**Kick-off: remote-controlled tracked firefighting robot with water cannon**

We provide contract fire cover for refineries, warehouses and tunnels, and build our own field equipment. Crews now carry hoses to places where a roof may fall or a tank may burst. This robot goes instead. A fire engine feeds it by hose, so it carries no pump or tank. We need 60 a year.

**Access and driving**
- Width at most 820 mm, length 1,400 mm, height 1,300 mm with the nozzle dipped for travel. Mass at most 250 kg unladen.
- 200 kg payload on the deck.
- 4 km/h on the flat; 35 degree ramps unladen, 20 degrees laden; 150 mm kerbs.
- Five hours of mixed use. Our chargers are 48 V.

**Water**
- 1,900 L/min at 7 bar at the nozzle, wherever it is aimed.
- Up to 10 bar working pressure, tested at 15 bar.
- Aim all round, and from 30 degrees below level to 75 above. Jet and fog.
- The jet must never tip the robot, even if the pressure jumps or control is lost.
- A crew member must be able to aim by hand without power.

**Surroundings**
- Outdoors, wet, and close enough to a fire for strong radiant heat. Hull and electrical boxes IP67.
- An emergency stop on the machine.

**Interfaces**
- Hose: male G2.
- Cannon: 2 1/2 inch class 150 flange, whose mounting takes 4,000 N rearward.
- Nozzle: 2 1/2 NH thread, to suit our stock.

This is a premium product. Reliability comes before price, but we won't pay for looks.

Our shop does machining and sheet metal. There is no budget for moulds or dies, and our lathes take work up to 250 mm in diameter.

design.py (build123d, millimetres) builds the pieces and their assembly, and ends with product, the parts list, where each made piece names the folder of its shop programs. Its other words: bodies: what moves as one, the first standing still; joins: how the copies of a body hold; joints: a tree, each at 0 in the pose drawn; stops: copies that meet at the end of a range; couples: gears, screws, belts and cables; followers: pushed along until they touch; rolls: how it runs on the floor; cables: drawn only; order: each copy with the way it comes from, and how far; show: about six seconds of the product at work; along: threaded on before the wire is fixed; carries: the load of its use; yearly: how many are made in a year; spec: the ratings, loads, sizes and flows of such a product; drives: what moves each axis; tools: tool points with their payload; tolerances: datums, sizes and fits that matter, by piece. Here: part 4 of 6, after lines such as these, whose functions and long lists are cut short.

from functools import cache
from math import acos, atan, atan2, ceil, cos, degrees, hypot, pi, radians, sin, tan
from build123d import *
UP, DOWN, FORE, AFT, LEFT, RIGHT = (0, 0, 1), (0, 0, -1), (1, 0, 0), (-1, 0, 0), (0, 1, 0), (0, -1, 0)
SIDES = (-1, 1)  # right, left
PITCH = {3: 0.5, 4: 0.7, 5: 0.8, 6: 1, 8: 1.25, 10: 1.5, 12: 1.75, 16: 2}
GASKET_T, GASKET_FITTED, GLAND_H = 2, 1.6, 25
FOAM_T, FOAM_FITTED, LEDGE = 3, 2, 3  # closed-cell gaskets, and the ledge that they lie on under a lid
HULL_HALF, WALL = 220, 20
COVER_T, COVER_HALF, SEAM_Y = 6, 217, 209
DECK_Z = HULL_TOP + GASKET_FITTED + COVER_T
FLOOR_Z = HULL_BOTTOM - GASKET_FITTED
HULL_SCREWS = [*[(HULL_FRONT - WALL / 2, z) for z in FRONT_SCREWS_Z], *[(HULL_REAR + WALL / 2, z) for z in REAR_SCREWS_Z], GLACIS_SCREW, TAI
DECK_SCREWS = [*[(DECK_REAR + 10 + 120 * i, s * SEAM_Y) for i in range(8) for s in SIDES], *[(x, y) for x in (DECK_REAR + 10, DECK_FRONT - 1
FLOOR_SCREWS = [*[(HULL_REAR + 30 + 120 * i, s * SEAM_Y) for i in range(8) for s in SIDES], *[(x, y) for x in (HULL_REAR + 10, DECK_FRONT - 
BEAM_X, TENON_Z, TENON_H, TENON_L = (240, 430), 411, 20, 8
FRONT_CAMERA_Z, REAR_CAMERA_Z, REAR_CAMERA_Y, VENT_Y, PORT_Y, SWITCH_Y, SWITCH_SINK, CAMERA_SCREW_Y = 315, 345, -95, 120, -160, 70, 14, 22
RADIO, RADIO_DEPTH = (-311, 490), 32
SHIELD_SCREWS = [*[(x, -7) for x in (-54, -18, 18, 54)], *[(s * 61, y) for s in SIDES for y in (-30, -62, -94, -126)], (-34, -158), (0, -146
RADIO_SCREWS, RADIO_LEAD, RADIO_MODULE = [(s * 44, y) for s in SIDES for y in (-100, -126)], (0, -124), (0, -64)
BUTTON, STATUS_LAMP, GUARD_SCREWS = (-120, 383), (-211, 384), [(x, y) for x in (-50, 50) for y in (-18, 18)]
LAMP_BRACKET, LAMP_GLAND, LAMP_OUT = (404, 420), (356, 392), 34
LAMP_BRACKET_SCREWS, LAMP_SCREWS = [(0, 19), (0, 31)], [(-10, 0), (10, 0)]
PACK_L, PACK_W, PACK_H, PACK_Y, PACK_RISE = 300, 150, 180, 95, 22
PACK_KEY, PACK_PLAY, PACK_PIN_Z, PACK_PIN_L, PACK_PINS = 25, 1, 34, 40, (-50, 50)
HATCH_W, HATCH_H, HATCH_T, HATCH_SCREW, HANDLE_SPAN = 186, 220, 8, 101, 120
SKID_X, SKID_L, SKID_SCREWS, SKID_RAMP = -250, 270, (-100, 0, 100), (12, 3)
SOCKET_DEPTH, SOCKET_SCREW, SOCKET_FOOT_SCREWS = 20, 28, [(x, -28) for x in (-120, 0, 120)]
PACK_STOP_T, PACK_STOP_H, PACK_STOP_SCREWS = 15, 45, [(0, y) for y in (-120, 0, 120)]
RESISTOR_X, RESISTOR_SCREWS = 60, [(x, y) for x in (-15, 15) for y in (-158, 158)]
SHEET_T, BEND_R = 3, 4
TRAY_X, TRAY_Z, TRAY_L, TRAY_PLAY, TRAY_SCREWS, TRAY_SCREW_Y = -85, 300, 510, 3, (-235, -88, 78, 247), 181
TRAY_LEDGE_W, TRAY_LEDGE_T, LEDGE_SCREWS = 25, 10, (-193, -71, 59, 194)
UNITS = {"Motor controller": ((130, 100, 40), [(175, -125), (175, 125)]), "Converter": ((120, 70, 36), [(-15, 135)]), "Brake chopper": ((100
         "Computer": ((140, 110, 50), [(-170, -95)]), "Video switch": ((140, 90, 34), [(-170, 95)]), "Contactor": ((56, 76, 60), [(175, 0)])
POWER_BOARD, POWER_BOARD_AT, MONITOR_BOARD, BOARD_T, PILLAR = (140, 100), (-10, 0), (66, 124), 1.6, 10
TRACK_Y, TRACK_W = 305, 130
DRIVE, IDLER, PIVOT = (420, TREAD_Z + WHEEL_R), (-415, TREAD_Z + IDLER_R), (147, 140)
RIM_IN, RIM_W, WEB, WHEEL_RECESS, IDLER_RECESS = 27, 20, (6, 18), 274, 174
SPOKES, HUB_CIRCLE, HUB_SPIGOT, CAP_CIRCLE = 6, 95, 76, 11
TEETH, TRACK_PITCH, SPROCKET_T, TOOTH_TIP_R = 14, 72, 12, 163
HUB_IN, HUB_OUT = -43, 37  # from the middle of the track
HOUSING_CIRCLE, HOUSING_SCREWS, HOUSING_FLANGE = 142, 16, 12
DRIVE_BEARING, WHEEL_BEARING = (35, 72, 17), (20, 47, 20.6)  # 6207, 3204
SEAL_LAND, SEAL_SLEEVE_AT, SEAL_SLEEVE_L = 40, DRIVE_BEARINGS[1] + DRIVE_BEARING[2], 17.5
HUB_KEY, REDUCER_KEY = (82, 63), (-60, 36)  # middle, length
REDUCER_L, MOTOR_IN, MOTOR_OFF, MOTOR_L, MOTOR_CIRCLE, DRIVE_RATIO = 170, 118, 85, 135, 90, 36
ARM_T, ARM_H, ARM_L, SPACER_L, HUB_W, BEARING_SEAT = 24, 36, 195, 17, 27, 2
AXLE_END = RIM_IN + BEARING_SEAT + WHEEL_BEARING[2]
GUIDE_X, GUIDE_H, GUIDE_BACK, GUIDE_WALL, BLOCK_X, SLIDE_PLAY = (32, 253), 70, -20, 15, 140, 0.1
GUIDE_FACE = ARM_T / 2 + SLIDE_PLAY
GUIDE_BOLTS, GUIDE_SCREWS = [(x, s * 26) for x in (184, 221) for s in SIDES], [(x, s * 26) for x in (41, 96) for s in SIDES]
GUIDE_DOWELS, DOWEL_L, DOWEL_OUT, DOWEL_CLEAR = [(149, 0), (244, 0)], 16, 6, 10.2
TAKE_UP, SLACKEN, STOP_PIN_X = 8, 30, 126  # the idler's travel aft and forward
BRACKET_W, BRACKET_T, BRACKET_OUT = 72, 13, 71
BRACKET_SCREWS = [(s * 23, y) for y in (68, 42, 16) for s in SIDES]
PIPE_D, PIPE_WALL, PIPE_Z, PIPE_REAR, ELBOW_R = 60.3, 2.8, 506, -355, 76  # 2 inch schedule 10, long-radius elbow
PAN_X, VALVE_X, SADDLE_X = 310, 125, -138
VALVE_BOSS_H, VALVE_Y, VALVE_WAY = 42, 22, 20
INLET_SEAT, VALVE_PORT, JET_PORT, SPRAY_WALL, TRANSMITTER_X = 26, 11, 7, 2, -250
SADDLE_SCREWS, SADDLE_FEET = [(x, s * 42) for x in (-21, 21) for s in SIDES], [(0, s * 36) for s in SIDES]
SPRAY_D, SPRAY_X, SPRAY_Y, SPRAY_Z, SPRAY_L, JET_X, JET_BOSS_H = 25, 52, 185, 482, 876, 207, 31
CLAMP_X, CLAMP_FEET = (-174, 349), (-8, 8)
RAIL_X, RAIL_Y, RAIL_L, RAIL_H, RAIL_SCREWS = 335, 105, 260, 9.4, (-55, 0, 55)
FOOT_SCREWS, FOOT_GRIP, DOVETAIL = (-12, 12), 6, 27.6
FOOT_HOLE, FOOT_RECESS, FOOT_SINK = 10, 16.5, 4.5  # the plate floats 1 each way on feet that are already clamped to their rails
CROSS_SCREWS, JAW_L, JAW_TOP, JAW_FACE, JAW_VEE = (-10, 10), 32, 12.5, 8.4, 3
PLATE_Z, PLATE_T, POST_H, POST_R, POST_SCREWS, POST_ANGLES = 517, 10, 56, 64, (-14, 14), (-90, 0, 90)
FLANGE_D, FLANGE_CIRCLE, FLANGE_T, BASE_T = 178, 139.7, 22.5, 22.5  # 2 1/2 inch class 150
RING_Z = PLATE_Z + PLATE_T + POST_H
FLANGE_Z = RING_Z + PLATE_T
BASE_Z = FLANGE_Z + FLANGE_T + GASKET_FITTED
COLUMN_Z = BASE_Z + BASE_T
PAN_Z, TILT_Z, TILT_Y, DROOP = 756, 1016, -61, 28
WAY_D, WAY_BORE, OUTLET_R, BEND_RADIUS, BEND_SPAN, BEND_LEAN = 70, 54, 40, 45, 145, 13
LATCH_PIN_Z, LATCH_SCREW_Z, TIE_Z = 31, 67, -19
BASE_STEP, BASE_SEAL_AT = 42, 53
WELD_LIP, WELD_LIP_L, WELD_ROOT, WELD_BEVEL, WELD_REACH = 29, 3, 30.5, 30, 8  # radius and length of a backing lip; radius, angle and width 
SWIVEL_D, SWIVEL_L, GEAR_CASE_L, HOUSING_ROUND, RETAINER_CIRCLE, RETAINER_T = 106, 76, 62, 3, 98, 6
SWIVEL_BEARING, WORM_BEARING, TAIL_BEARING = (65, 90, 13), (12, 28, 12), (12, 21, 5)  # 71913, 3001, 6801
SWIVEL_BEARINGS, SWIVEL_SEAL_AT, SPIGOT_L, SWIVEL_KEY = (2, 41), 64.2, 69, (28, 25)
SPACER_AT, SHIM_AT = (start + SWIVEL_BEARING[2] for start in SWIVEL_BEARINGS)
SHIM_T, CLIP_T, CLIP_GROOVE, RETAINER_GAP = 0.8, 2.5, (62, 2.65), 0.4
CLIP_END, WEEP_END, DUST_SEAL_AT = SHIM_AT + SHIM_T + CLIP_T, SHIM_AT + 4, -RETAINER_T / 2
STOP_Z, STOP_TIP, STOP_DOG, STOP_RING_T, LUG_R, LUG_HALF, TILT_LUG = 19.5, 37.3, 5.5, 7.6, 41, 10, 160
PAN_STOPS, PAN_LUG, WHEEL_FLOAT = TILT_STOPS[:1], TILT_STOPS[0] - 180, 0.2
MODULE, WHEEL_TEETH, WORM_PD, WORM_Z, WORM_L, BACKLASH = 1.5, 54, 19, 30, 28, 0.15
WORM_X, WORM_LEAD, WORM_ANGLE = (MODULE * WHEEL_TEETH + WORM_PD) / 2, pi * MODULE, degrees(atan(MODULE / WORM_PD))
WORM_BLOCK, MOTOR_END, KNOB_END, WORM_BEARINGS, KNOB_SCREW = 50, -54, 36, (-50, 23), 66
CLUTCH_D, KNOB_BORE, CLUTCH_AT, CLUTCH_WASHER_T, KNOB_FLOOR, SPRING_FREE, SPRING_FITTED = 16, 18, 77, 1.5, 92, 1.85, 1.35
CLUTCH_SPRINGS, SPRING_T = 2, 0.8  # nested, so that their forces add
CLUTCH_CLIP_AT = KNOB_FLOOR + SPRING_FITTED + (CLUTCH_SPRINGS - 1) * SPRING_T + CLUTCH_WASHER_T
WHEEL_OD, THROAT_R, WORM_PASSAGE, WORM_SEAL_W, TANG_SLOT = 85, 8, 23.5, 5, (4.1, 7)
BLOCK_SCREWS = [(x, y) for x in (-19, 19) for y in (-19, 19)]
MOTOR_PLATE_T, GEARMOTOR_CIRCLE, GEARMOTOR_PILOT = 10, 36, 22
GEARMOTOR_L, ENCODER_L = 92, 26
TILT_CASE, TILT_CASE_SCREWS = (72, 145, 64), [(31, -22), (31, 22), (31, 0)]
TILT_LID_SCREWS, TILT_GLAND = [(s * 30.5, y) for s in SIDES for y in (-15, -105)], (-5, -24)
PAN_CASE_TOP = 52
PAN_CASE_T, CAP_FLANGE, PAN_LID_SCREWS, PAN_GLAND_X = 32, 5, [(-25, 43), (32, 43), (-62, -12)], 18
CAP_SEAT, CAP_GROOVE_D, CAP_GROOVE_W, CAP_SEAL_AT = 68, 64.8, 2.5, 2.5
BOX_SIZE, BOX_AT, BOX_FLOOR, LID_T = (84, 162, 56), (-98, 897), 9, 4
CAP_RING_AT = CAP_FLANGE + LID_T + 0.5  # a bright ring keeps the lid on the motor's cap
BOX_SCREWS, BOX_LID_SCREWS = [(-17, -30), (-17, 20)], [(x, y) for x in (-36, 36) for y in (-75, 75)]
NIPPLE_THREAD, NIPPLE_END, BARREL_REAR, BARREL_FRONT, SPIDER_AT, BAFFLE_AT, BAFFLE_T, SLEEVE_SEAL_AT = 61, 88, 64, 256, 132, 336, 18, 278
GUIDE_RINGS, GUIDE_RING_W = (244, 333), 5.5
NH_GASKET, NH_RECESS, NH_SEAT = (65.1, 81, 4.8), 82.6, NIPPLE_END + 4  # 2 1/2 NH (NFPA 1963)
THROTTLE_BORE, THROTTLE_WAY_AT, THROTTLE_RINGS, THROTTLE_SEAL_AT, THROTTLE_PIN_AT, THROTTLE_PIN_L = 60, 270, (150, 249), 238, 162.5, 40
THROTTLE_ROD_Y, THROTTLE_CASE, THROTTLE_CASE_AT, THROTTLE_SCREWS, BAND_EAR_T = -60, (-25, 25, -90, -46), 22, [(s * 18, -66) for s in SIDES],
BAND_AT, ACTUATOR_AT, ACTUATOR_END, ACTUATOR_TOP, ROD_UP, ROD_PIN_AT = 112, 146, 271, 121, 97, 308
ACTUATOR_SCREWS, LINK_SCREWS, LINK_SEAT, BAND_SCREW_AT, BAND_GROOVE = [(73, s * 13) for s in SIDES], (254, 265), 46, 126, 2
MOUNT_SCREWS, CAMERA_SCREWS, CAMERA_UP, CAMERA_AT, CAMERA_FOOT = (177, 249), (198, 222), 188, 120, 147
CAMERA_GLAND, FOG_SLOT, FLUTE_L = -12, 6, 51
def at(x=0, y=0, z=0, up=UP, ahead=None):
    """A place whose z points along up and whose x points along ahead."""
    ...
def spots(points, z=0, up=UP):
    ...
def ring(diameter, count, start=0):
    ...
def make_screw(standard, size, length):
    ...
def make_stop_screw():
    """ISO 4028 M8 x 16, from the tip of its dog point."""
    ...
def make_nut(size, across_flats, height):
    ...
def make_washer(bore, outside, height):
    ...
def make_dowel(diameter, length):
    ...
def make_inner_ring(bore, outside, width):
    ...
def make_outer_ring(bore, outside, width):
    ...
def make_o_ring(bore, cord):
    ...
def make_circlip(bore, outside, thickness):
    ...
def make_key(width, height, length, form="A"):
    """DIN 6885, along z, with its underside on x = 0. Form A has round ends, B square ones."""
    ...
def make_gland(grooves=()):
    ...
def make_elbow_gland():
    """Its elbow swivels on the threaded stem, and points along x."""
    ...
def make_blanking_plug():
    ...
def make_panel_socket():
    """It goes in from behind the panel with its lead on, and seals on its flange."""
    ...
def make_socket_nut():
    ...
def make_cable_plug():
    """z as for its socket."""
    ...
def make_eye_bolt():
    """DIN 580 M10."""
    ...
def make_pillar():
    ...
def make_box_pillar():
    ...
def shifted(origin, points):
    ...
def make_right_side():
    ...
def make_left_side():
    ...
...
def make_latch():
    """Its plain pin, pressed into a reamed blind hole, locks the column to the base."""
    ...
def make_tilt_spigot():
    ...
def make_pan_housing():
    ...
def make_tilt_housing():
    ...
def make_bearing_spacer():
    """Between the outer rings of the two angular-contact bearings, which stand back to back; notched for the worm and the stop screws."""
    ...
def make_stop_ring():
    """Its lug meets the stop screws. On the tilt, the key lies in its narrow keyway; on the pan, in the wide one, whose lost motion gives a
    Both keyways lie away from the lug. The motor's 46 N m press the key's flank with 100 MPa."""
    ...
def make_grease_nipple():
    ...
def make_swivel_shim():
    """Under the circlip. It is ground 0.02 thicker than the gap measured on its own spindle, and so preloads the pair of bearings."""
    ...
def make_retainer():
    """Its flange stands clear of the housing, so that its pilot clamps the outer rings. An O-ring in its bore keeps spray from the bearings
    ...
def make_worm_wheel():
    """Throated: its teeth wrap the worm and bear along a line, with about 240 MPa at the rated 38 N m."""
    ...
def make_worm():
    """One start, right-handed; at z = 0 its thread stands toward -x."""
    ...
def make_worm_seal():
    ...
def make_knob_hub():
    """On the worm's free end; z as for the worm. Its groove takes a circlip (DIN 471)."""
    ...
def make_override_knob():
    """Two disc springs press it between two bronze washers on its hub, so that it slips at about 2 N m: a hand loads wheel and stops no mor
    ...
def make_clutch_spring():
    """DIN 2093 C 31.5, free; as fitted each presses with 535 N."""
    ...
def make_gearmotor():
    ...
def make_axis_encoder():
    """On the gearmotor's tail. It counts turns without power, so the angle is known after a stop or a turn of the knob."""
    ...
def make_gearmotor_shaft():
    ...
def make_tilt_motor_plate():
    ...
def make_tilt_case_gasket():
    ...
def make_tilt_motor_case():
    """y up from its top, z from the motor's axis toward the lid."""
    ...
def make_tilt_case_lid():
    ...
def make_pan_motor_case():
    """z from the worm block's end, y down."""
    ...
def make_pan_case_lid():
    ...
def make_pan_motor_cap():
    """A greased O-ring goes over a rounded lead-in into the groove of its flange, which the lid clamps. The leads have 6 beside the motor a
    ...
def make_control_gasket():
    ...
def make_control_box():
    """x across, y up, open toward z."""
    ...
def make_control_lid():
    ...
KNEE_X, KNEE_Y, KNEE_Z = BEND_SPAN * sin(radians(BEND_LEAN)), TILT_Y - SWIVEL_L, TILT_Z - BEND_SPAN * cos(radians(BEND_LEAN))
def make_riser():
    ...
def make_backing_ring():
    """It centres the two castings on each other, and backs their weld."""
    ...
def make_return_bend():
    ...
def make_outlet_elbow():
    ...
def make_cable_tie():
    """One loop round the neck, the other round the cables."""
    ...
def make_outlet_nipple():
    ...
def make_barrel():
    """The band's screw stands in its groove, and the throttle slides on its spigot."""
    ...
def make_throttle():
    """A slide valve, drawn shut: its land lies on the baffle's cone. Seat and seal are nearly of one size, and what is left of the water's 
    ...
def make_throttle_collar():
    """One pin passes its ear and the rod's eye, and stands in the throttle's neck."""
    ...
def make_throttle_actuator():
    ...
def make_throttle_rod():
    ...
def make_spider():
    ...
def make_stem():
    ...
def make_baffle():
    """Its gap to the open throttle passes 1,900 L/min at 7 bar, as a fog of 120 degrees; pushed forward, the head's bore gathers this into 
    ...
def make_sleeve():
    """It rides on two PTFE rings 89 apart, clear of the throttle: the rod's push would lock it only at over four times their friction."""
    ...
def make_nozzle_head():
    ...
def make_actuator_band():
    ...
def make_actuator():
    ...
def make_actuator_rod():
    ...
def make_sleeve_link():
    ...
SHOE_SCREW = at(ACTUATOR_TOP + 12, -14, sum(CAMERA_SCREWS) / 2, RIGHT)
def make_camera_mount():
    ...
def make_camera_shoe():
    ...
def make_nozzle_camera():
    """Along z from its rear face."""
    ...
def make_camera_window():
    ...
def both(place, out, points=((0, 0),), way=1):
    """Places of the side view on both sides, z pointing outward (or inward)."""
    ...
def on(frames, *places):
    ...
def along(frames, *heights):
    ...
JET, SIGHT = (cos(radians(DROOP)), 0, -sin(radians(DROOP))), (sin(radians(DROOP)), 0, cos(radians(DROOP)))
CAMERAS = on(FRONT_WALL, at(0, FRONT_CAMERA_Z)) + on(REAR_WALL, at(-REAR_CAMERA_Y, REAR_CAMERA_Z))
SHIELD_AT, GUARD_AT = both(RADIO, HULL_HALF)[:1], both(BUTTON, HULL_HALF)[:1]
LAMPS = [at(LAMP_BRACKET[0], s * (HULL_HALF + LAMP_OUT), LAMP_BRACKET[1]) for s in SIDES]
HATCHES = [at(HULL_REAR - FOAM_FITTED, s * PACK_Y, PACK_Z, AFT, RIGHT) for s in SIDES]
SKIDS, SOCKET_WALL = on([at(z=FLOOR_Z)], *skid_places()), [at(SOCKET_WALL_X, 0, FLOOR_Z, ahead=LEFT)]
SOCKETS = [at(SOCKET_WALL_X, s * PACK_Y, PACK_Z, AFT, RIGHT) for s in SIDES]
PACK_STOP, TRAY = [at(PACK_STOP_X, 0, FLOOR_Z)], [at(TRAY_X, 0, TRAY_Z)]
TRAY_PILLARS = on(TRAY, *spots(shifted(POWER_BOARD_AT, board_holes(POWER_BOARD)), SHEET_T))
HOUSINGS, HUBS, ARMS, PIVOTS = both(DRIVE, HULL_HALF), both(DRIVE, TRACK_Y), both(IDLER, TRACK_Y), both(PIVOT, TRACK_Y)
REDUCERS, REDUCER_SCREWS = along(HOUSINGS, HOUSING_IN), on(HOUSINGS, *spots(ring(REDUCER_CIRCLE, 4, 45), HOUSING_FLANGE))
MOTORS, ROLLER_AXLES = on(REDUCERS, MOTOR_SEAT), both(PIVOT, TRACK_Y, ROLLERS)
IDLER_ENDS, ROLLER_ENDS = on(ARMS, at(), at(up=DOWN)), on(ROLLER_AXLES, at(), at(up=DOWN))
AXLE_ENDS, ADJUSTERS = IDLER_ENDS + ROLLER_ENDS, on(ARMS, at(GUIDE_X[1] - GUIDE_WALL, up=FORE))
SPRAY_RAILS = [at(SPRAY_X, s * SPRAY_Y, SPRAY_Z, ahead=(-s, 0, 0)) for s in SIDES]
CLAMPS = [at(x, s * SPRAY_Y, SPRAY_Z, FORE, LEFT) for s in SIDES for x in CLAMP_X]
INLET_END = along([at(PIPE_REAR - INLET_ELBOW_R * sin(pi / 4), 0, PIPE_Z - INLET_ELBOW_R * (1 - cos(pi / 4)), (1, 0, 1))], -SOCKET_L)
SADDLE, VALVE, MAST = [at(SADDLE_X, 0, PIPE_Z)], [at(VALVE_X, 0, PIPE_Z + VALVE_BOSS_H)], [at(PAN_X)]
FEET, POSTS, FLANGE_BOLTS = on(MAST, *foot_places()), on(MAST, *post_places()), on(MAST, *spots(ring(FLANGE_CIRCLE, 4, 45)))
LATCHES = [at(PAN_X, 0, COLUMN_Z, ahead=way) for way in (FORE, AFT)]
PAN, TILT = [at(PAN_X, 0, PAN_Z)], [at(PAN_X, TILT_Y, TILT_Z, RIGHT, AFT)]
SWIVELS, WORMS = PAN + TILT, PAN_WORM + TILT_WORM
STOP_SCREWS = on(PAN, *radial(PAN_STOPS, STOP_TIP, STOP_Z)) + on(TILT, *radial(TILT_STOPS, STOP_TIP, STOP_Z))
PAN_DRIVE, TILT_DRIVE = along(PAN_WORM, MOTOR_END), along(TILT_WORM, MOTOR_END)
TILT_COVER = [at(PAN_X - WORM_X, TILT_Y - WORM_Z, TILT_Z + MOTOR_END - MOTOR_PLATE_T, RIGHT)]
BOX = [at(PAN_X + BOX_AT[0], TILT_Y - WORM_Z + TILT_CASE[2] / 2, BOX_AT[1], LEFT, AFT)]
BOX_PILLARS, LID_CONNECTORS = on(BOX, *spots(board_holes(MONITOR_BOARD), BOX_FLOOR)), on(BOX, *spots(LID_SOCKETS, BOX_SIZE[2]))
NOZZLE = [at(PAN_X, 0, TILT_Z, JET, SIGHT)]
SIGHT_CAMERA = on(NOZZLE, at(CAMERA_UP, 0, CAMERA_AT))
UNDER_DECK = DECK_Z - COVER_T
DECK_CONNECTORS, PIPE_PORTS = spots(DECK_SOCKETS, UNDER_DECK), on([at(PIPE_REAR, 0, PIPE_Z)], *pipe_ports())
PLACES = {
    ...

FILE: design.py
    "Drive shaft": HOUSINGS,

    "Seal sleeve": along(HOUSINGS, SEAL_SLEEVE_AT),
    "Hub key": on(HOUSINGS, at(11, 0, HUB_KEY[0])),
    "Reducer key": on(HOUSINGS, at(11, 0, REDUCER_KEY[0])),
    "Reducer": REDUCERS,
    "Reducer output": REDUCERS,
    "Reducer input": MOTORS,
    "Drive motor": MOTORS,
    "Drive rotor": MOTORS,
    "Drive brake": along(MOTORS, MOTOR_L),
    "Hub": HUBS,
    "Sprocket": [at(DRIVE[0], s * TRACK_Y + SPROCKET_T / 2, DRIVE[1], RIGHT) for s in SIDES],
    "Hub spacer": along(HUBS, SPROCKET_T / 2),
    "Drive wheel": on(HUBS, at(z=RIM_IN), at(z=-RIM_IN, up=DOWN)),
    "Hub cap": along(HUBS, HUB_OUT),
    "Tensioner block": ARMS,
    "Block dowel": along(on(ARMS, *block_dowels()), DOWEL_OUT - DOWEL_L),
    "Tensioner guide": ARMS,
    "Tensioner cover": along(ARMS, GUIDE_FACE),
    "Idler arm": ARMS,
    "Stop pin": on(ARMS, at(STOP_PIN_X, 0, -ARM_T / 2 + 0.5)),
    "Adjuster": ADJUSTERS,
    "Lock nut": along(ADJUSTERS, GUIDE_WALL),
    "Idler axle": ARMS,
    "Idler wheel": [end * Pos(0, 0, RIM_IN) * Rot(0, 0, turn) for end, turn in zip(IDLER_ENDS, (-8, -14, 8, 14))],
    "Idler cap": along(IDLER_ENDS, AXLE_END),
    "Bogie bracket": [at(PIVOT[0], s * HULL_HALF, PIVOT[1], (0, s, 0), (-s, 0, 0)) for s in SIDES],
    "Rocker": [at(PIVOT[0], s * TRACK_Y, PIVOT[1], RIGHT) for s in SIDES],
    "Pivot bush": on(PIVOTS, at(z=ARM_T / 2), at(z=-ARM_T / 2, up=DOWN)),
    "Pivot pin": PIVOTS,
    "Roller axle": ROLLER_AXLES,
    "Roller": along(ROLLER_ENDS, RIM_IN),
    "Roller cap": along(ROLLER_ENDS, AXLE_END),
    "Axle spacer": along(AXLE_ENDS, ARM_T / 2),
    "Wheel bearing inner": along(AXLE_ENDS, RIM_IN + BEARING_SEAT),
    "Wheel bearing outer": along(AXLE_ENDS, RIM_IN + BEARING_SEAT),
    "Wheel circlip": along(AXLE_ENDS, AXLE_END + 0.05),
    "Main pipe": [at(PIPE_REAR, 0, PIPE_Z)],
    "Pipe elbow": along(MAST, PIPE_Z),
    "Pipe flange": along(MAST, FLANGE_Z),
    "Flange gasket": along(MAST, FLANGE_Z + FLANGE_T),
    "Inlet elbow": [at(PIPE_REAR, 0, PIPE_Z)],
    "Pipe socket": INLET_END,
    "Inlet": INLET_END,
    "Inlet gasket": along(INLET_END, INLET_SEAT - GASKET_T),
    "Valve boss": PIPE_PORTS,
    "Pressure transmitter": along(PIPE_PORTS[1:], VALVE_BOSS_H),
    "Valve body": VALVE,
    "Valve handle": on(VALVE, *[at(0, s * VALVE_Y, VALVE_WAY) for s in SIDES]),
    "Saddle": SADDLE,
    "Saddle cap": SADDLE,
    "Spray rail": SPRAY_RAILS,
    "Jet boss": on(SPRAY_RAILS, *spray_ports()),
    "Spray jet": along(on(SPRAY_RAILS, *spray_ports()[:3]), JET_BOSS_H),
    "Hose union": along(on(SPRAY_RAILS, spray_ports()[3]), JET_BOSS_H),
    "Rail plug": on(SPRAY_RAILS, at(SPRAY_L / 2, up=FORE), at(-SPRAY_L / 2, up=AFT)),
    "Rail clamp": CLAMPS,
    "Deck rail": [at(RAIL_X, s * RAIL_Y, DECK_Z) for s in SIDES],
    "Pedestal foot": along(FEET, DECK_Z + RAIL_H),
    "Foot jaw": along(FEET, DECK_Z + RAIL_H),
    "Pedestal plate": along(MAST, PLATE_Z),
    "Pedestal post": along(POSTS, PLATE_Z + PLATE_T),
    "Pedestal ring": along(MAST, RING_Z),
    "Monitor base": along(MAST, BASE_Z),
    "Flange washer": along(FLANGE_BOLTS, COLUMN_Z),
    "Flange nut": along(FLANGE_BOLTS, COLUMN_Z + 3),
    "Base O-ring": along(MAST, COLUMN_Z + BASE_SEAL_AT),
    "Column": PAN,
    "Latch": LATCHES,
    "Latch pin": on(LATCHES, at(30.3, 0, LATCH_PIN_Z, FORE)),
    "Cable tie": on(along(PAN, TIE_Z, GEAR_CASE_L + 1), Rot(0, 0, -30)),
    "Pan housing": PAN,
    "Riser": [at(PAN_X, 0, PAN_Z + SWIVEL_L, ahead=(KNEE_X, KNEE_Y, 0))],
    "Backing ring": [at(PAN_X + KNEE_X, KNEE_Y + WELD_LIP_L - 0.1, KNEE_Z, RIGHT)],
    "Return bend": [at(PAN_X, KNEE_Y, TILT_Z, RIGHT, (KNEE_X, 0, KNEE_Z - TILT_Z))],
    "Tilt housing": TILT,
    "Tilt spigot": TILT,
    "Outlet elbow": [at(PAN_X, 0, TILT_Z, JET, LEFT)],
    "Retainer": SWIVELS,
    "Retainer O-ring": along(SWIVELS, DUST_SEAL_AT),
    "Swivel bearing inner": along(SWIVELS, *SWIVEL_BEARINGS),
    "Swivel bearing outer": along(SWIVELS, *SWIVEL_BEARINGS),
    "Swivel key": on(SWIVELS, at(29.4, 0, SWIVEL_KEY[0])),
    "Bearing spacer": SWIVELS,
    "Stop ring": along(on(PAN, Rot(0, 0, PAN_LUG)) + on(TILT, Rot(0, 0, TILT_LUG)), SPACER_AT + WHEEL_FLOAT / 2),
    "Stop screw": STOP_SCREWS,
    "Worm wheel": along(SWIVELS, WORM_Z),
    "Swivel shim": along(SWIVELS, SHIM_AT),
    "Swivel circlip": along(SWIVELS, CLIP_END - CLIP_T),
    "Swivel O-ring": along(SWIVELS, SWIVEL_SEAL_AT),
    "Grease nipple": on(SWIVELS, at(WORM_X + WORM_BLOCK / 2, 0, WORM_Z, FORE)),
    "Worm": WORMS,
    "Worm bearing inner": along(WORMS, WORM_BEARINGS[0]),
    "Worm bearing outer": along(WORMS, WORM_BEARINGS[0]),
    "Worm circlip": along(WORMS, WORM_BEARINGS[0] - 1.05),
    "Tail bearing inner": along(WORMS, WORM_BEARINGS[1]),
    "Tail bearing outer": along(WORMS, WORM_BEARINGS[1]),
    "Worm seal": along(WORMS, KNOB_END - WORM_SEAL_W),
    "Knob hub": WORMS,
    "Override knob": WORMS,
    "Clutch bush": along(WORMS, CLUTCH_AT + CLUTCH_WASHER_T + 0.5),
    "Clutch washer": along(WORMS, CLUTCH_AT, CLUTCH_CLIP_AT - CLUTCH_WASHER_T),
    "Clutch spring": along(WORMS, *[KNOB_FLOOR - (SPRING_FREE - SPRING_FITTED) / 2 + k * SPRING_T for k in range(CLUTCH_SPRINGS)]),
    "Clutch circlip": along(WORMS, CLUTCH_CLIP_AT),
    "Gearmotor": along(WORMS, MOTOR_END - MOTOR_PLATE_T),
    "Gearmotor shaft": along(WORMS, MOTOR_END - MOTOR_PLATE_T),
    "Axis encoder": along(WORMS, MOTOR_END - MOTOR_PLATE_T - GEARMOTOR_L),
    "Pan motor case": PAN_DRIVE,
    "Pan motor cap": on(PAN_DRIVE, at(z=CAP_FLANGE - PAN_CASE_T, up=DOWN)),
    "Cap O-ring": along(PAN_DRIVE, CAP_FLANGE - PAN_CASE_T - CAP_SEAL_AT),
    "Pan case lid": along(PAN_DRIVE, -PAN_CASE_T - LID_T),
    "Cap ring": on(PAN_DRIVE, at(z=CAP_FLANGE - PAN_CASE_T - CAP_RING_AT, up=DOWN, ahead=LEFT)),
    "Tilt motor plate": TILT_DRIVE,
    "Tilt motor case": TILT_COVER,
    "Tilt case gasket": along(TILT_COVER, TILT_CASE[2] / 2 - FOAM_FITTED),
    "Tilt case lid": along(TILT_COVER, TILT_CASE[2] / 2),
    "Control box": BOX,
    "Box pillar": BOX_PILLARS,
    "Monitor board": along(BOX, BOX_FLOOR + PILLAR),
    "Control gasket": along(BOX, BOX_SIZE[2] - FOAM_FITTED),
    "Control lid": along(BOX, BOX_SIZE[2]),
    "Lid socket": LID_CONNECTORS,
    "Lid socket nut": along(LID_CONNECTORS, LID_T),
    "Lid connector": LID_CONNECTORS,
    "Motor gland": on(PAN_DRIVE, at(PAN_GLAND_X, -PAN_CASE_TOP, -18, RIGHT)) + on(TILT_COVER, at(*TILT_GLAND, TILT_CASE[2] / 2 + LID_T)),
    "Outlet nipple": NOZZLE,
    "Nozzle gasket": along(NOZZLE, NH_SEAT - NH_GASKET[2]),
    "Barrel": NOZZLE,
    "Spider": along(NOZZLE, SPIDER_AT),
    "Stem": along(NOZZLE, SPIDER_AT),
    "Baffle": along(NOZZLE, BAFFLE_AT),
    "Throttle O-ring": along(NOZZLE, THROTTLE_SEAL_AT),
    "Throttle guide ring": along(NOZZLE, *[middle - GUIDE_RING_W / 2 for middle in THROTTLE_RINGS]),
    "Throttle": NOZZLE,
    "Throttle collar": NOZZLE,
    "Throttle actuator": NOZZLE,
    "Throttle rod": on(NOZZLE, at(0, THROTTLE_ROD_Y)),
    "Throttle pin": on(NOZZLE, at(0, -31.8, THROTTLE_PIN_AT, RIGHT)),
    "Sleeve O-ring": along(NOZZLE, SLEEVE_SEAL_AT),
    "Guide ring": along(NOZZLE, *[middle - GUIDE_RING_W / 2 for middle in GUIDE_RINGS]),
    "Sleeve": NOZZLE,
    "Nozzle head": NOZZLE,
    "Actuator band": NOZZLE,
    "Actuator": NOZZLE,
    "Actuator rod": on(NOZZLE, at(ROD_UP)),
    "Sleeve link": NOZZLE,
    "Link pin": on(NOZZLE, at(65, 0, ROD_PIN_AT, FORE)),
    "Camera mount": NOZZLE,
    "Camera shoe": NOZZLE,
    "Nozzle camera": SIGHT_CAMERA,
    "Camera window": SIGHT_CAMERA,
    "Camera gland": on(SIGHT_CAMERA, at(CAMERA_GLAND, up=DOWN)),
}

CAP, BUTTON_HEAD, SUNK, GRUB = "ISO4762", "ISO7380", "ISO10642", "ISO4026"
SCREWS = {  # all of stainless steel A4; their thread lock also seals the threads that pass through floor and deck
    "Hull screw": (CAP, 6, 25, both((0, 0), HULL_HALF - 6.5, HULL_SCREWS)),
    "Floor screw": (BUTTON_HEAD, 5, 16, spots(FLOOR_SCREWS, FLOOR_Z - COVER_T, DOWN)),
    "Deck screw": (SUNK, 5, 16, spots(DECK_SCREWS, DECK_Z)),
    "Shield screw": (CAP, 5, 16, on(SHIELD_AT, *spots(RADIO_SCREWS, 6))),
    "Radio screw": (CAP, 3, 10, on(SHIELD_AT, *spots(shifted(RADIO_MODULE, [(-45, 0), (45, 0)]), 11))),
    "Radio lid screw": (CAP, 3, 10, on(SHIELD_AT, *spots(SHIELD_SCREWS, RADIO_DEPTH + LID_T))),
    "Guard screw": (BUTTON_HEAD, 5, 16, on(GUARD_AT, *spots(GUARD_SCREWS, 6))),
    "Lamp bracket screw": (CAP, 5, 12, both(LAMP_BRACKET, HULL_HALF + SHEET_T, [(x, -y) for x, y in LAMP_BRACKET_SCREWS])),
    "Lamp screw": (CAP, 5, 12, on(LAMPS, *spots(LAMP_SCREWS, -SHEET_T, DOWN))),
    "Driving camera screw": (CAP, 4, 12, on(CAMERAS, *[at(s * CAMERA_SCREW_Y, 0, 6) for s in SIDES])),
    "Handle screw": (SUNK, 6, 20, on(HATCHES, *[at(0, s * HANDLE_SPAN / 2, 0, DOWN) for s in SIDES])),
    "Skid screw": (CAP, 5, 20, on(SKIDS, *[at(x, 0, PACK_RISE - 8) for x in SKID_SCREWS])),
    "Pack stop screw": (CAP, 5, 50, on(PACK_STOP, *spots(PACK_STOP_SCREWS, PACK_STOP_H))),
    "Socket wall screw": (CAP, 5, 8, on(SOCKET_WALL, *spots(SOCKET_FOOT_SCREWS, SHEET_T))),
    "Socket screw": (CAP, 4, 10, on(SOCKETS, *[at(s * SOCKET_SCREW, 0, -SHEET_T, DOWN) for s in SIDES])),
    "Resistor screw": (CAP, 5, 8, on(PLACES["Brake resistor"], *spots(RESISTOR_SCREWS, 3))),
    "Ledge screw": (CAP, 5, 35, on(PLACES["Tray ledge"], *[at(x, 0, TRAY_LEDGE_W) for x in LEDGE_SCREWS])),
    "Tray screw": (CAP, 5, 12, on(TRAY, *[at(x, s * TRAY_SCREW_Y, SHEET_T) for s in SIDES for x in TRAY_SCREWS])),
    "Unit screw": (CAP, 4, 10, [screw for name in UNITS for screw in on(PLACES[name], *spots(unit_feet(name), -SHEET_T, DOWN))]),
    "Tray pillar screw": (CAP, 3, 8, on(TRAY_PILLARS, at(z=-SHEET_T, up=DOWN))),
    "Board screw": (CAP, 3, 6, along(TRAY_PILLARS + BOX_PILLARS, PILLAR + BOARD_T)),
    "Housing screw": (CAP, 6, 25, on(HOUSINGS, *spots(ring(HOUSING_CIRCLE, HOUSING_SCREWS), HOUSING_FLANGE))),
    "Reducer screw": (CAP, 8, 65, along(REDUCER_SCREWS, 1)),
    "Motor screw": (CAP, 6, 20, on(MOTORS, *spots(ring(MOTOR_CIRCLE, 4, 45), 9))),
    "Outer wheel screw": (CAP, 6, 60, on(HUBS, *spots(ring(HUB_CIRCLE, SPOKES), RIM_IN + WEB[1]))),
    "Inner wheel screw": (CAP, 6, 25, on(HUBS, *spots(ring(HUB_CIRCLE, SPOKES), -RIM_IN - WEB[1], DOWN))),
    "Hub cap screw": (CAP, 5, 16, on(HUBS, *spots(ring(CAP_CIRCLE, 3, 60), HUB_OUT + 5))),
    "Guide bolt": (CAP, 8, 110, on(ARMS, *spots(GUIDE_BOLTS, GUIDE_FACE + 3))),
    "Guide screw": (CAP, 8, 16, on(ARMS, *spots(GUIDE_SCREWS, GUIDE_FACE + 3))),
    "Idler cap screw": (CAP, 5, 16, on(IDLER_ENDS, *spots(ring(CAP_CIRCLE, 3, 60), AXLE_END + 5))),
    "Bracket screw": (CAP, 8, 25, both(PIVOT, HULL_HALF + BRACKET_T, BRACKET_SCREWS)),
    "Pivot screw": (SUNK, 8, 80, along(PIVOTS, ARM_T / 2 + 8)),
    "Roller screw": (SUNK, 8, 20, along(ROLLER_ENDS, AXLE_END + 6)),
    "Saddle foot screw": (CAP, 8, 20, spots(shifted((SADDLE_X, 0), SADDLE_FEET), UNDER_DECK, DOWN)),
    "Saddle screw": (CAP, 6, 20, on(SADDLE, *spots(SADDLE_SCREWS, 9))),
    "Clamp foot screw": (CAP, 5, 16, on(CLAMPS, *[at(x, UNDER_DECK - SPRAY_Z, 0, RIGHT) for x in CLAMP_FEET])),
    "Clamp set screw": (GRUB, 5, 8, on(CLAMPS, at(0, SPRAY_D / 2 + 8, 0, LEFT))),
    "Beam screw": (CAP, 6, 25, [at(x, s * RAIL_Y, DECK_Z + 3.2) for x in BEAM_X for s in SIDES]),
    "Rail screw": (CAP, 6, 10, [at(RAIL_X + x, s * RAIL_Y, DECK_Z + 3.2) for x in RAIL_SCREWS for s in SIDES]),
    "Cross screw": (CAP, 5, 40, on(FEET, *[at(x, -20, DECK_Z + RAIL_H, RIGHT) for x in CROSS_SCREWS])),
    "Foot screw": (BUTTON_HEAD, 8, 20, on(FEET, *[at(x, 0, PLATE_Z + PLATE_T - FOOT_SINK) for x in FOOT_SCREWS])),
    "Post screw": (CAP, 8, 25, on(POSTS, *[at(x, 0, PLATE_Z, DOWN) for x in POST_SCREWS])),
    "Ring screw": (SUNK, 8, 25, on(POSTS, *[at(x, 0, FLANGE_Z) for x in POST_SCREWS])),
    "Flange bolt": (CAP, 16, 80, on(FLANGE_BOLTS, at(z=RING_Z, up=DOWN))),
    "Latch screw": (CAP, 5, 16, on(LATCHES, at(50, 0, LATCH_SCREW_Z, FORE))),
    "Retainer screw": (BUTTON_HEAD, 4, 16, on(SWIVELS, *spots(ring(RETAINER_CIRCLE, 6), -RETAINER_T, DOWN))),
    "Gearmotor screw": (SUNK, 3, 16, on(WORMS, *spots(ring(GEARMOTOR_CIRCLE, 4), MOTOR_END))),
    "Block screw": (CAP, 4, 16, on(WORMS, *spots(BLOCK_SCREWS, MOTOR_END - MOTOR_PLATE_T, DOWN))),
    "Knob screw": (GRUB, 6, 12, on(WORMS, at(0, 17, KNOB_SCREW, LEFT))),
    "Pan lid screw": (BUTTON_HEAD, 4, 10, on(PAN_DRIVE, *spots([(x, -y) for x, y in PAN_LID_SCREWS], -PAN_CASE_T - LID_T, DOWN))),
    "Tilt case screw": (CAP, 4, 16, on(TILT_DRIVE, *spots(TILT_CASE_SCREWS))),
    "Tilt lid screw": (BUTTON_HEAD, 4, 10, on(TILT_COVER, *spots(TILT_LID_SCREWS, TILT_CASE[2] / 2 + LID_T))),
    "Box screw": (CAP, 5, 16, on(BOX, *spots(BOX_SCREWS, BOX_FLOOR))),
    "Box lid screw": (BUTTON_HEAD, 4, 10, on(BOX, *spots(BOX_LID_SCREWS, BOX_SIZE[2] + LID_T))),
    "Spider screw": (CAP, 8, 30, on(NOZZLE, at(z=SPIDER_AT - 20, up=DOWN))),
    "Baffle screw": (BUTTON_HEAD, 8, 25, along(NOZZLE, BAFFLE_AT + BAFFLE_T)),
    "Band screw": (GRUB, 8, 16, on(NOZZLE, at(BAND_GROOVE - 53.98, 0, BAND_SCREW_AT, AFT))),
    "Throttle screw": (CAP, 5, 25, on(NOZZLE, *spots(THROTTLE_SCREWS, BAND_AT + BAND_EAR_T))),
    "Actuator screw": (CAP, 5, 25, on(NOZZLE, *spots(ACTUATOR_SCREWS, ACTUATOR_AT - 14, DOWN))),
    "Link screw": (CAP, 4, 16, on(NOZZLE, *[at(56.2, 0, z, FORE) for z in LINK_SCREWS])),
    "Mount screw": (CAP, 5, 16, on(NOZZLE, *[at(ACTUATOR_TOP + 8, 0, z, FORE) for z in MOUNT_SCREWS])),
    "Shoe screw": (BUTTON_HEAD, 4, 16, on(NOZZLE, SHOE_SCREW)),
    "Camera screw": (CAP, 5, 20, on(NOZZLE, *[at(ACTUATOR_TOP + 14, 0, z, AFT) for z in CAMERA_SCREWS])),
}
PLACES |= {name: places for name, (*_, places) in SCREWS.items()}


def placed(name, piece=None):
    piece = make_screw(*SCREWS[name][:3]) if piece is None else piece
    return [place * piece for place in PLACES[name]]


if __name__ == "__main__":
    assembly = Compound(children=[
        *placed("Right side", make_right_side()),  # Right side
        *placed("Left side", make_left_side()),  # Left side
        *placed("Front plate", make_front_plate()),  # Front plate
        *placed("Rear plate", make_rear_plate()),  # Rear plate
        *placed("Glacis", make_glacis()),  # Glacis
        *placed("Tail bar", make_tail_bar()),  # Tail bar
        *placed("Chin bar", make_chin_bar()),  # Chin bar
        *placed("Hull dowel", make_dowel(6, DOWEL_L)),  # Hull dowel
        *placed("Seam sealant", make_seam_sealant()),  # Seam sealant
        *placed("Crossmember", make_crossmember()),  # Crossmember
        *placed("Floor", make_floor()),  # Floor
        *placed("Floor gasket", make_floor_gasket()),  # Floor gasket
        *placed("Deck", make_deck()),  # Deck
        *placed("Deck gasket", make_deck_gasket()),  # Deck gasket
        *placed("Eye bolt", make_eye_bolt()),  # Eye bolt
        *placed("Radio housing", make_radio_housing()),  # Radio housing
        *placed("Radio", make_radio()),  # Radio
        *placed("Radio gasket", make_radio_gasket()),  # Radio gasket
        *placed("Radio lid", make_radio_lid()),  # Radio lid
        *placed("Radio knob", make_radio_knob()),  # Radio knob
        *placed("Antenna", make_antenna()),  # Antenna
        *placed("Button guard", make_button_guard()),  # Button guard
        *placed("Stop switch", make_panel_switch()),  # Stop switch
        *placed("Stop button", make_stop_button()),  # Stop button
        *placed("Main switch", make_panel_switch()),  # Main switch
        *placed("Main switch knob", make_main_switch_knob()),  # Main switch knob
        *placed("Switch nut", make_washer(22, 29, 6)),  # Switch nut
        *placed("Status lamp", make_status_lamp()),  # Status lamp
        *placed("Lamp bracket", make_lamp_bracket()),  # Lamp bracket
        *placed("Lamp", make_lamp()),  # Lamp
        *placed("Lamp lens", make_lamp_lens()),  # Lamp lens
        *placed("Driving camera", make_driving_camera()),  # Driving camera
        *placed("Vent", make_vent()),  # Vent
        *placed("Service port", make_service_port()),  # Service port
        *placed("Lamp gland", make_elbow_gland()),  # Lamp gland
        *placed("Deck gland", make_gland()),  # Deck gland
        *placed("Blanking plug", make_blanking_plug()),  # Blanking plug
        *placed("Deck socket", make_panel_socket()),  # Deck socket
        *placed("Deck socket nut", make_socket_nut()),  # Deck socket nut
        *placed("Deck connector", make_cable_plug()),  # Deck connector
        *placed("Hatch", make_hatch()),  # Hatch
        *placed("Hatch gasket", make_hatch_gasket()),  # Hatch gasket
        *placed("Handle", make_handle()),  # Handle
        *placed("Hand screw", make_hand_screw()),  # Hand screw
        *placed("Battery", make_battery()),  # Battery
        *placed("Battery skid", make_battery_skid()),  # Battery skid
        *placed("Pack stop", make_pack_stop()),  # Pack stop
        *placed("Pack pin", make_dowel(10, PACK_PIN_L)),  # Pack pin
        *placed("Socket wall", make_socket_wall()),  # Socket wall
        *placed("Battery socket", make_battery_socket()),  # Battery socket
        *placed("Socket contact", make_socket_contact(8, 11)),  # Socket contact
        *placed("Signal contact", make_socket_contact(1.5, 3.5)),  # Signal contact
        *placed("Brake resistor", make_brake_resistor()),  # Brake resistor
        *placed("Tray ledge", make_tray_ledge()),  # Tray ledge
        *placed("Tray", make_tray()),  # Tray
        *placed("Grommet", make_grommet()),  # Grommet
        *placed("Motor controller", make_finned_unit("Motor controller")),  # Motor controller
        *placed("Converter", make_finned_unit("Converter")),  # Converter
        *placed("Brake chopper", make_finned_unit("Brake chopper")),  # Brake chopper
        *placed("Computer", make_finned_unit("Computer")),  # Computer
        *placed("Video switch", make_finned_unit("Video switch")),  # Video switch
        *placed("Contactor", make_contactor()),  # Contactor
        *placed("Power board", make_power_board()),  # Power board
        *placed("Pillar", make_pillar()),  # Pillar
        *placed("Track", make_track()),  # Track
        *placed("Bearing housing", make_bearing_housing()),  # Bearing housing
        *placed("Housing O-ring", make_o_ring(115, 3)),  # Housing O-ring
        *placed("Sealing washer", make_washer(8.7, 14, 1)),  # Sealing washer
        *placed("Shaft seal", make_shaft_seal()),  # Shaft seal
        *placed("Drive bearing inner", make_inner_ring(*DRIVE_BEARING)),  # Drive bearing inner
        *placed("Drive bearing outer", make_outer_ring(*DRIVE_BEARING)),  # Drive bearing outer

        *placed("Drive shaft", make_drive_shaft()),  # Drive shaft
        *placed("Seal sleeve", make_seal_sleeve()),  # Seal sleeve
        *placed("Hub key", make_key(8, 7, HUB_KEY[1])),  # Hub key
        *placed("Reducer key", make_key(8, 7, REDUCER_KEY[1])),  # Reducer key
        *placed("Reducer", make_reducer()),  # Reducer
        *placed("Reducer output", make_reducer_output()),  # Reducer output
        *placed("Reducer input", make_reducer_input()),  # Reducer input
        *placed("Drive motor", make_drive_motor()),  # Drive motor
        *placed("Drive rotor", make_drive_rotor()),  # Drive rotor
        *placed("Drive brake", make_drive_brake()),  # Drive brake
        *placed("Hub", make_hub()),  # Hub
        *placed("Sprocket", make_sprocket()),  # Sprocket
        *placed("Hub spacer", make_hub_spacer()),  # Hub spacer
        *placed("Drive wheel", make_drive_wheel()),  # Drive wheel
        *placed("Hub cap", make_hub_cap()),  # Hub cap
        *placed("Tensioner block", make_tensioner_block()),  # Tensioner block
        *placed("Block dowel", make_dowel(10, DOWEL_L)),  # Block dowel
        *placed("Tensioner guide", make_tensioner_guide()),  # Tensioner guide
        *placed("Tensioner cover", make_tensioner_cover()),  # Tensioner cover
        *placed("Idler arm", make_idler_arm()),  # Idler arm
        *placed("Stop pin", make_dowel(6, 28)),  # Stop pin
        *placed("Adjuster", make_adjuster()),  # Adjuster
        *placed("Lock nut", make_nut(12, 18, 10.8)),  # Lock nut
        *placed("Idler axle", make_idler_axle()),  # Idler axle
        *placed("Idler wheel", make_idler_wheel()),  # Idler wheel
        *placed("Idler cap", make_idler_cap()),  # Idler cap
        *placed("Bogie bracket", make_bogie_bracket()),  # Bogie bracket
        *placed("Rocker", make_rocker()),  # Rocker
        *placed("Pivot bush", make_pivot_bush()),  # Pivot bush
        *placed("Pivot pin", make_pivot_pin()),  # Pivot pin
        *placed("Roller axle", make_roller_axle()),  # Roller axle
        *placed("Roller", make_roller()),  # Roller
        *placed("Roller cap", make_roller_cap()),  # Roller cap
        *placed("Axle spacer", make_axle_spacer()),  # Axle spacer
        *placed("Wheel bearing inner", make_inner_ring(*WHEEL_BEARING)),  # Wheel bearing inner
        *placed("Wheel bearing outer", make_outer_ring(*WHEEL_BEARING)),  # Wheel bearing outer
        *placed("Wheel circlip", make_circlip(42, 49.5, 1.75)),  # Wheel circlip
        *placed("Main pipe", make_main_pipe()),  # Main pipe
        *placed("Pipe elbow", make_pipe_elbow()),  # Pipe elbow
        *placed("Inlet elbow", make_inlet_elbow()),  # Inlet elbow
        *placed("Pipe flange", make_pipe_flange()),  # Pipe flange
        *placed("Flange gasket", make_flange_gasket()),  # Flange gasket
        *placed("Pipe socket", make_pipe_socket()),  # Pipe socket
        *placed("Inlet", make_inlet()),  # Inlet
        *placed("Inlet gasket", make_washer(46, 60, GASKET_T)),  # Inlet gasket
        *placed("Valve boss", make_valve_boss()),  # Valve boss
        *placed("Pressure transmitter", make_pressure_transmitter()),  # Pressure transmitter
        *placed("Valve body", make_valve_body()),  # Valve body
        *placed("Valve handle", make_valve_handle()),  # Valve handle
        *placed("Saddle", make_saddle()),  # Saddle
        *placed("Saddle cap", make_saddle_cap()),  # Saddle cap
        *placed("Spray rail", make_spray_rail()),  # Spray rail
        *placed("Jet boss", make_jet_boss()),  # Jet boss
        *placed("Spray jet", make_spray_jet()),  # Spray jet
        *placed("Hose union", make_hose_union()),  # Hose union
        *placed("Rail plug", make_rail_plug()),  # Rail plug
        *placed("Rail clamp", make_rail_clamp()),  # Rail clamp
        *placed("Deck rail", make_deck_rail()),  # Deck rail
        *placed("Pedestal foot", make_pedestal_foot()),  # Pedestal foot
        *placed("Foot jaw", make_foot_jaw()),  # Foot jaw
        *placed("Pedestal plate", make_pedestal_plate()),  # Pedestal plate
        *placed("Pedestal post", make_pedestal_post()),  # Pedestal post
        *placed("Pedestal ring", make_pedestal_ring()),  # Pedestal ring
        *placed("Monitor base", make_monitor_base()),  # Monitor base
        *placed("Flange washer", make_washer(17, 30, 3)),  # Flange washer
        *placed("Flange nut", make_nut(16, 24, 14.8)),  # Flange nut
        *placed("Base O-ring", make_o_ring(60, 3)),  # Base O-ring
        *placed("Column", make_column()),  # Column
        *placed("Latch", make_latch()),  # Latch
        *placed("Latch pin", make_dowel(10, 22)),  # Latch pin
        *placed("Cable tie", make_cable_tie()),  # Cable tie
        *placed("Pan housing", make_pan_housing()),  # Pan housing
        *placed("Riser", make_riser()),  # Riser
        *placed("Backing ring", make_backing_ring()),  # Backing ring
        *placed("Return bend", make_return_bend()),  # Return bend
        *placed("Tilt housing", make_tilt_housing()),  # Tilt housing
        *placed("Tilt spigot", make_tilt_spigot()),  # Tilt spigot
        *placed("Outlet elbow", make_outlet_elbow()),  # Outlet elbow
        *placed("Retainer", make_retainer()),  # Retainer
        *placed("Retainer O-ring", make_o_ring(WAY_D, 2)),  # Retainer O-ring
        *placed("Swivel bearing inner", make_inner_ring(*SWIVEL_BEARING)),  # Swivel bearing inner
        *placed("Swivel bearing outer", make_outer_ring(*SWIVEL_BEARING)),  # Swivel bearing outer
        *placed("Swivel key", make_key(8, 5, SWIVEL_KEY[1], "B")),  # Swivel key
        *placed("Bearing spacer", make_bearing_spacer()),  # Bearing spacer
        *placed("Stop ring", make_stop_ring()),  # Stop ring
        *placed("Stop screw", make_stop_screw()),  # Stop screw
        *placed("Worm wheel", make_worm_wheel()),  # Worm wheel
        *placed("Swivel shim", make_swivel_shim()),  # Swivel shim
        *placed("Swivel circlip", make_circlip(CLIP_GROOVE[0], 73, CLIP_T)),  # Swivel circlip
        *placed("Swivel O-ring", make_o_ring(60, 3)),  # Swivel O-ring
        *placed("Grease nipple", make_grease_nipple()),  # Grease nipple
        *placed("Worm", make_worm()),  # Worm
        *placed("Worm bearing inner", make_inner_ring(*WORM_BEARING)),  # Worm bearing inner
        *placed("Worm bearing outer", make_outer_ring(*WORM_BEARING)),  # Worm bearing outer
        *placed("Worm circlip", make_circlip(11.5, 16, 1)),  # Worm circlip
        *placed("Tail bearing inner", make_inner_ring(*TAIL_BEARING)),  # Tail bearing inner
        *placed("Tail bearing outer", make_outer_ring(*TAIL_BEARING)),  # Tail bearing outer
        *placed("Worm seal", make_worm_seal()),  # Worm seal
        *placed("Knob hub", make_knob_hub()),  # Knob hub
        *placed("Override knob", make_override_knob()),  # Override knob
        *placed("Clutch bush", make_washer(CLUTCH_D + 0.04, KNOB_BORE, 12)),  # Clutch bush
        *placed("Clutch washer", make_washer(CLUTCH_D + 0.2, 30, CLUTCH_WASHER_T)),  # Clutch washer
        *placed("Clutch spring", make_clutch_spring()),  # Clutch spring
        *placed("Clutch circlip", make_circlip(15.2, 20, 1)),  # Clutch circlip
        *placed("Gearmotor", make_gearmotor()),  # Gearmotor
        *placed("Gearmotor shaft", make_gearmotor_shaft()),  # Gearmotor shaft
        *placed("Axis encoder", make_axis_encoder()),  # Axis encoder
        *placed("Pan motor case", make_pan_motor_case()),  # Pan motor case
        *placed("Pan motor cap", make_pan_motor_cap()),  # Pan motor cap
        *placed("Cap O-ring", make_o_ring(64, 2)),  # Cap O-ring
        *placed("Pan case lid", make_pan_case_lid()),  # Pan case lid
        *placed("Cap ring", make_circlip(59, 67, 2)),  # Cap ring
        *placed("Tilt motor plate", make_tilt_motor_plate()),  # Tilt motor plate
        *placed("Tilt motor case", make_tilt_motor_case()),  # Tilt motor case
        *placed("Tilt case gasket", make_tilt_case_gasket()),  # Tilt case gasket
        *placed("Tilt case lid", make_tilt_case_lid()),  # Tilt case lid
        *placed("Control box", make_control_box()),  # Control box
        *placed("Box pillar", make_box_pillar()),  # Box pillar
        *placed("Monitor board", make_monitor_board()),  # Monitor board
        *placed("Control gasket", make_control_gasket()),  # Control gasket
        *placed("Control lid", make_control_lid()),  # Control lid
        *placed("Lid socket", make_panel_socket()),  # Lid socket
        *placed("Lid socket nut", make_socket_nut()),  # Lid socket nut
        *placed("Lid connector", make_cable_plug()),  # Lid connector
        *placed("Motor gland", make_gland()),  # Motor gland
        *placed("Outlet nipple", make_outlet_nipple()),  # Outlet nipple
        *placed("Nozzle gasket", make_washer(*NH_GASKET)),  # Nozzle gasket
        *placed("Barrel", make_barrel()),  # Barrel
        *placed("Spider", make_spider()),  # Spider
        *placed("Stem", make_stem()),  # Stem
        *placed("Baffle", make_baffle()),  # Baffle
        *placed("Throttle O-ring", make_o_ring(55, 3)),  # Throttle O-ring
        *placed("Throttle guide ring", make_circlip(57, THROTTLE_BORE, GUIDE_RING_W)),  # Throttle guide ring
        *placed("Throttle", make_throttle()),  # Throttle
        *placed("Throttle collar", make_throttle_collar()),  # Throttle collar
        *placed("Throttle actuator", make_throttle_actuator()),  # Throttle actuator
        *placed("Throttle rod", make_throttle_rod()),  # Throttle rod
        *placed("Throttle pin", make_dowel(6, THROTTLE_PIN_L)),  # Throttle pin
        *placed("Sleeve O-ring", make_o_ring(65, 3)),  # Sleeve O-ring
        *placed("Guide ring", make_circlip(67, 70, GUIDE_RING_W)),  # Guide ring
        *placed("Sleeve", make_sleeve()),  # Sleeve
        *placed("Nozzle head", make_nozzle_head()),  # Nozzle head
        *placed("Actuator band", make_actuator_band()),  # Actuator band
        *placed("Actuator", make_actuator()),  # Actuator
        *placed("Actuator rod", make_actuator_rod()),  # Actuator rod
        *placed("Sleeve link", make_sleeve_link()),  # Sleeve link
        *placed("Link pin", make_dowel(6, 45)),  # Link pin
        *placed("Camera mount", make_camera_mount()),  # Camera mount
        *placed("Camera shoe", make_camera_shoe()),  # Camera shoe
        *placed("Nozzle camera", make_nozzle_camera()),  # Nozzle camera
        *placed("Camera window", make_camera_window()),  # Camera window
        *placed("Camera gland", make_gland(grooves=(11, 18))),  # Camera gland
        *placed("Hull screw"),  # Hull screw
        *placed("Floor screw"),  # Floor screw
        *placed("Deck screw"),  # Deck screw
        *placed("Shield screw"),  # Shield screw
        *placed("Radio screw"),  # Radio screw
        *placed("Radio lid screw"),  # Radio lid screw
        *placed("Guard screw"),  # Guard screw
        *placed("Lamp bracket screw"),  # Lamp bracket screw
        *placed("Lamp screw"),  # Lamp screw
        *placed("Driving camera screw"),  # Driving camera screw
        *placed("Handle screw"),  # Handle screw
        *placed("Skid screw"),  # Skid screw
        *placed("Pack stop screw"),  # Pack stop screw
        *placed("Socket wall screw"),  # Socket wall screw
        *placed("Socket screw"),  # Socket screw
        *placed("Resistor screw"),  # Resistor screw
        *placed("Ledge screw"),  # Ledge screw
        *placed("Tray screw"),  # Tray screw
        *placed("Unit screw"),  # Unit screw
        *placed("Tray pillar screw"),  # Tray pillar screw
        *placed("Board screw"),  # Board screw
        *placed("Housing screw"),  # Housing screw
        *placed("Reducer screw"),  # Reducer screw
        *placed("Motor screw"),  # Motor screw
        *placed("Outer wheel screw"),  # Outer wheel screw
        *placed("Inner wheel screw"),  # Inner wheel screw
        *placed("Hub cap screw"),  # Hub cap screw
        *placed("Guide bolt"),  # Guide bolt
        *placed("Guide screw"),  # Guide screw
        *placed("Idler cap screw"),  # Idler cap screw
        *placed("Bracket screw"),  # Bracket screw
        *placed("Pivot screw"),  # Pivot screw
        *placed("Roller screw"),  # Roller screw
        *placed("Saddle foot screw"),  # Saddle foot screw
        *placed("Saddle screw"),  # Saddle screw
        *placed("Clamp foot screw"),  # Clamp foot screw
        *placed("Clamp set screw"),  # Clamp set screw
        *placed("Beam screw"),  # Beam screw
        *placed("Rail screw"),  # Rail screw
        *placed("Cross screw"),  # Cross screw
        *placed("Foot screw"),  # Foot screw
        *placed("Post screw"),  # Post screw
        *placed("Ring screw"),  # Ring screw
        *placed("Flange bolt"),  # Flange bolt
        *placed("Latch screw"),  # Latch screw
        *placed("Retainer screw"),  # Retainer screw
        *placed("Gearmotor screw"),  # Gearmotor screw
        *placed("Block screw"),  # Block screw
        *placed("Knob screw"),  # Knob screw
        *placed("Pan lid screw"),  # Pan lid screw
        *placed("Tilt case screw"),  # Tilt case screw
        *placed("Tilt lid screw"),  # Tilt lid screw
        *placed("Box screw"),  # Box screw
        *placed("Box lid screw"),  # Box lid screw
        *placed("Spider screw"),  # Spider screw
        *placed("Baffle screw"),  # Baffle screw
        *placed("Band screw"),  # Band screw
        *placed("Throttle screw"),  # Throttle screw
        *placed("Actuator screw"),  # Actuator screw
        *placed("Link screw"),  # Link screw
        *placed("Mount screw"),  # Mount screw
        *placed("Shoe screw"),  # Shoe screw
        *placed("Camera screw"),  # Camera screw
    ])


# ---------------------------------------------------------------- the product


def thread(size, start, end, male=False, place=Location()):
    diameter, pitch = size if isinstance(size, tuple) else (size, PITCH[size])
    return {"male": male, "d": diameter, "pitch": pitch, "from": point(place, z=start), "to": point(place, z=end)}


def threads(places, size, depth):
    return [thread(size, 0, -depth, place=place) for place in places]


def point(place, x=0, y=0, z=0):
    return [round(v, 3) for v in (place * Pos(x, y, z)).position]


def heading(place, way=UP):
    return [round(v, 6) for v in (place * Pos(*way)).position - place.position]


def copies(names, share=0, of=1):
    """The copies of the pieces named; or one of several equal shares of them, such as a side's."""
    return [f"{name}-{i + 1}" for name in names.split(", ") for i in range(len(PLACES[name])) if i * of // len(PLACES[name]) == share]


def bought(what, finish, material, grams, **more):
    return {"bought": what, "finish": finish, "material": material, "grams": grams, **more}


RED, BLACK, ANODISED, SILVER, STEEL, RUBBER = "#d2101e paint", "#17181d paint", "black anodised", "#d3d7dc paint", "stainless steel", "black rubber"
MADE = {
    ("aluminium 7075-T6", RED): "Right side, Left side, Front plate, Rear plate",
    ("aluminium 6061-T6", RED): "Glacis, Tail bar, Chin bar, Floor, Deck, Hatch, Button guard",
    ("aluminium 6061-T6", "aluminium"): "Crossmember, Pack stop, Tray ledge, Saddle cap, Retainer, Bearing spacer, Backing ring, Tilt motor plate",
    ("aluminium 6061-T6", SILVER): "Pan housing, Tilt housing, Tilt spigot, Outlet nipple",
    ("aluminium A356", SILVER): "Riser, Return bend, Outlet elbow",
    ("aluminium 5052-H32", "aluminium"): "Tray, Socket wall",
    ("structural steel S355", BLACK): "Lamp bracket",
    ("aluminium 5052-H32", ANODISED): "Radio lid, Pan case lid, Tilt case lid, Control lid",
    ("aluminium 7075-T6", ANODISED): "Hub, Idler arm, Idler cap, Rocker",
    ("aluminium 6061-T6", ANODISED): "Radio housing, Radio knob, Bearing housing, Hub spacer, Drive wheel, Hub cap, Tensioner block, Tensioner guide, Tensioner cover, Idler wheel, "
    "Bogie bracket, Roller, Axle spacer, Saddle, Rail clamp, Pedestal foot, Foot jaw, Pedestal plate, Pedestal post, Pedestal ring, Monitor base, Column, Latch, Knob hub, Override knob, "
    "Pan motor case, Pan motor cap, Tilt motor case, Control box, Barrel, Spider, Baffle, Throttle, Throttle collar, Sleeve, Nozzle head, Actuator band, Sleeve link, Camera mount, Camera shoe",
    ("alloy steel 42CrMo4", "nickel"): "Drive shaft",
    ("wear steel 450 HB", BLACK): "Sprocket",
    ("stainless steel 303", STEEL): "Adjuster, Idler axle, Roller axle, Roller cap, Stem",
    ("stainless steel 17-4PH", STEEL): "Pivot pin",  # from bar that is sold aged to H1150
    ("stainless steel 420", STEEL): "Worm, Seal sleeve, Swivel shim",
    ("stainless steel 304", STEEL): "Stop ring",
    ("stainless steel 316", STEEL): "Main pipe, Pipe flange, Pipe socket, Valve boss, Spray rail, Jet boss",
    ("phosphor bronze", "bronze"): "Pivot bush",
    ("brass CW617N", "brass"): "Inlet, Rail plug",
    ("acetal (POM)", "black plastic"): "Battery skid",
    ("rubber EPDM", RUBBER): "Floor gasket, Deck gasket, Flange gasket",
    ("foam", RUBBER): "Hatch gasket, Radio gasket, Tilt case gasket, Control gasket",  # closed-cell EPDM sponge, adhesive on one side
}
PIECES = {name: {"folder": name.lower().replace(" ", "_"), "material": material, "finish": finish} for (material, finish), names in MADE.items() for name in names.split(", ")}
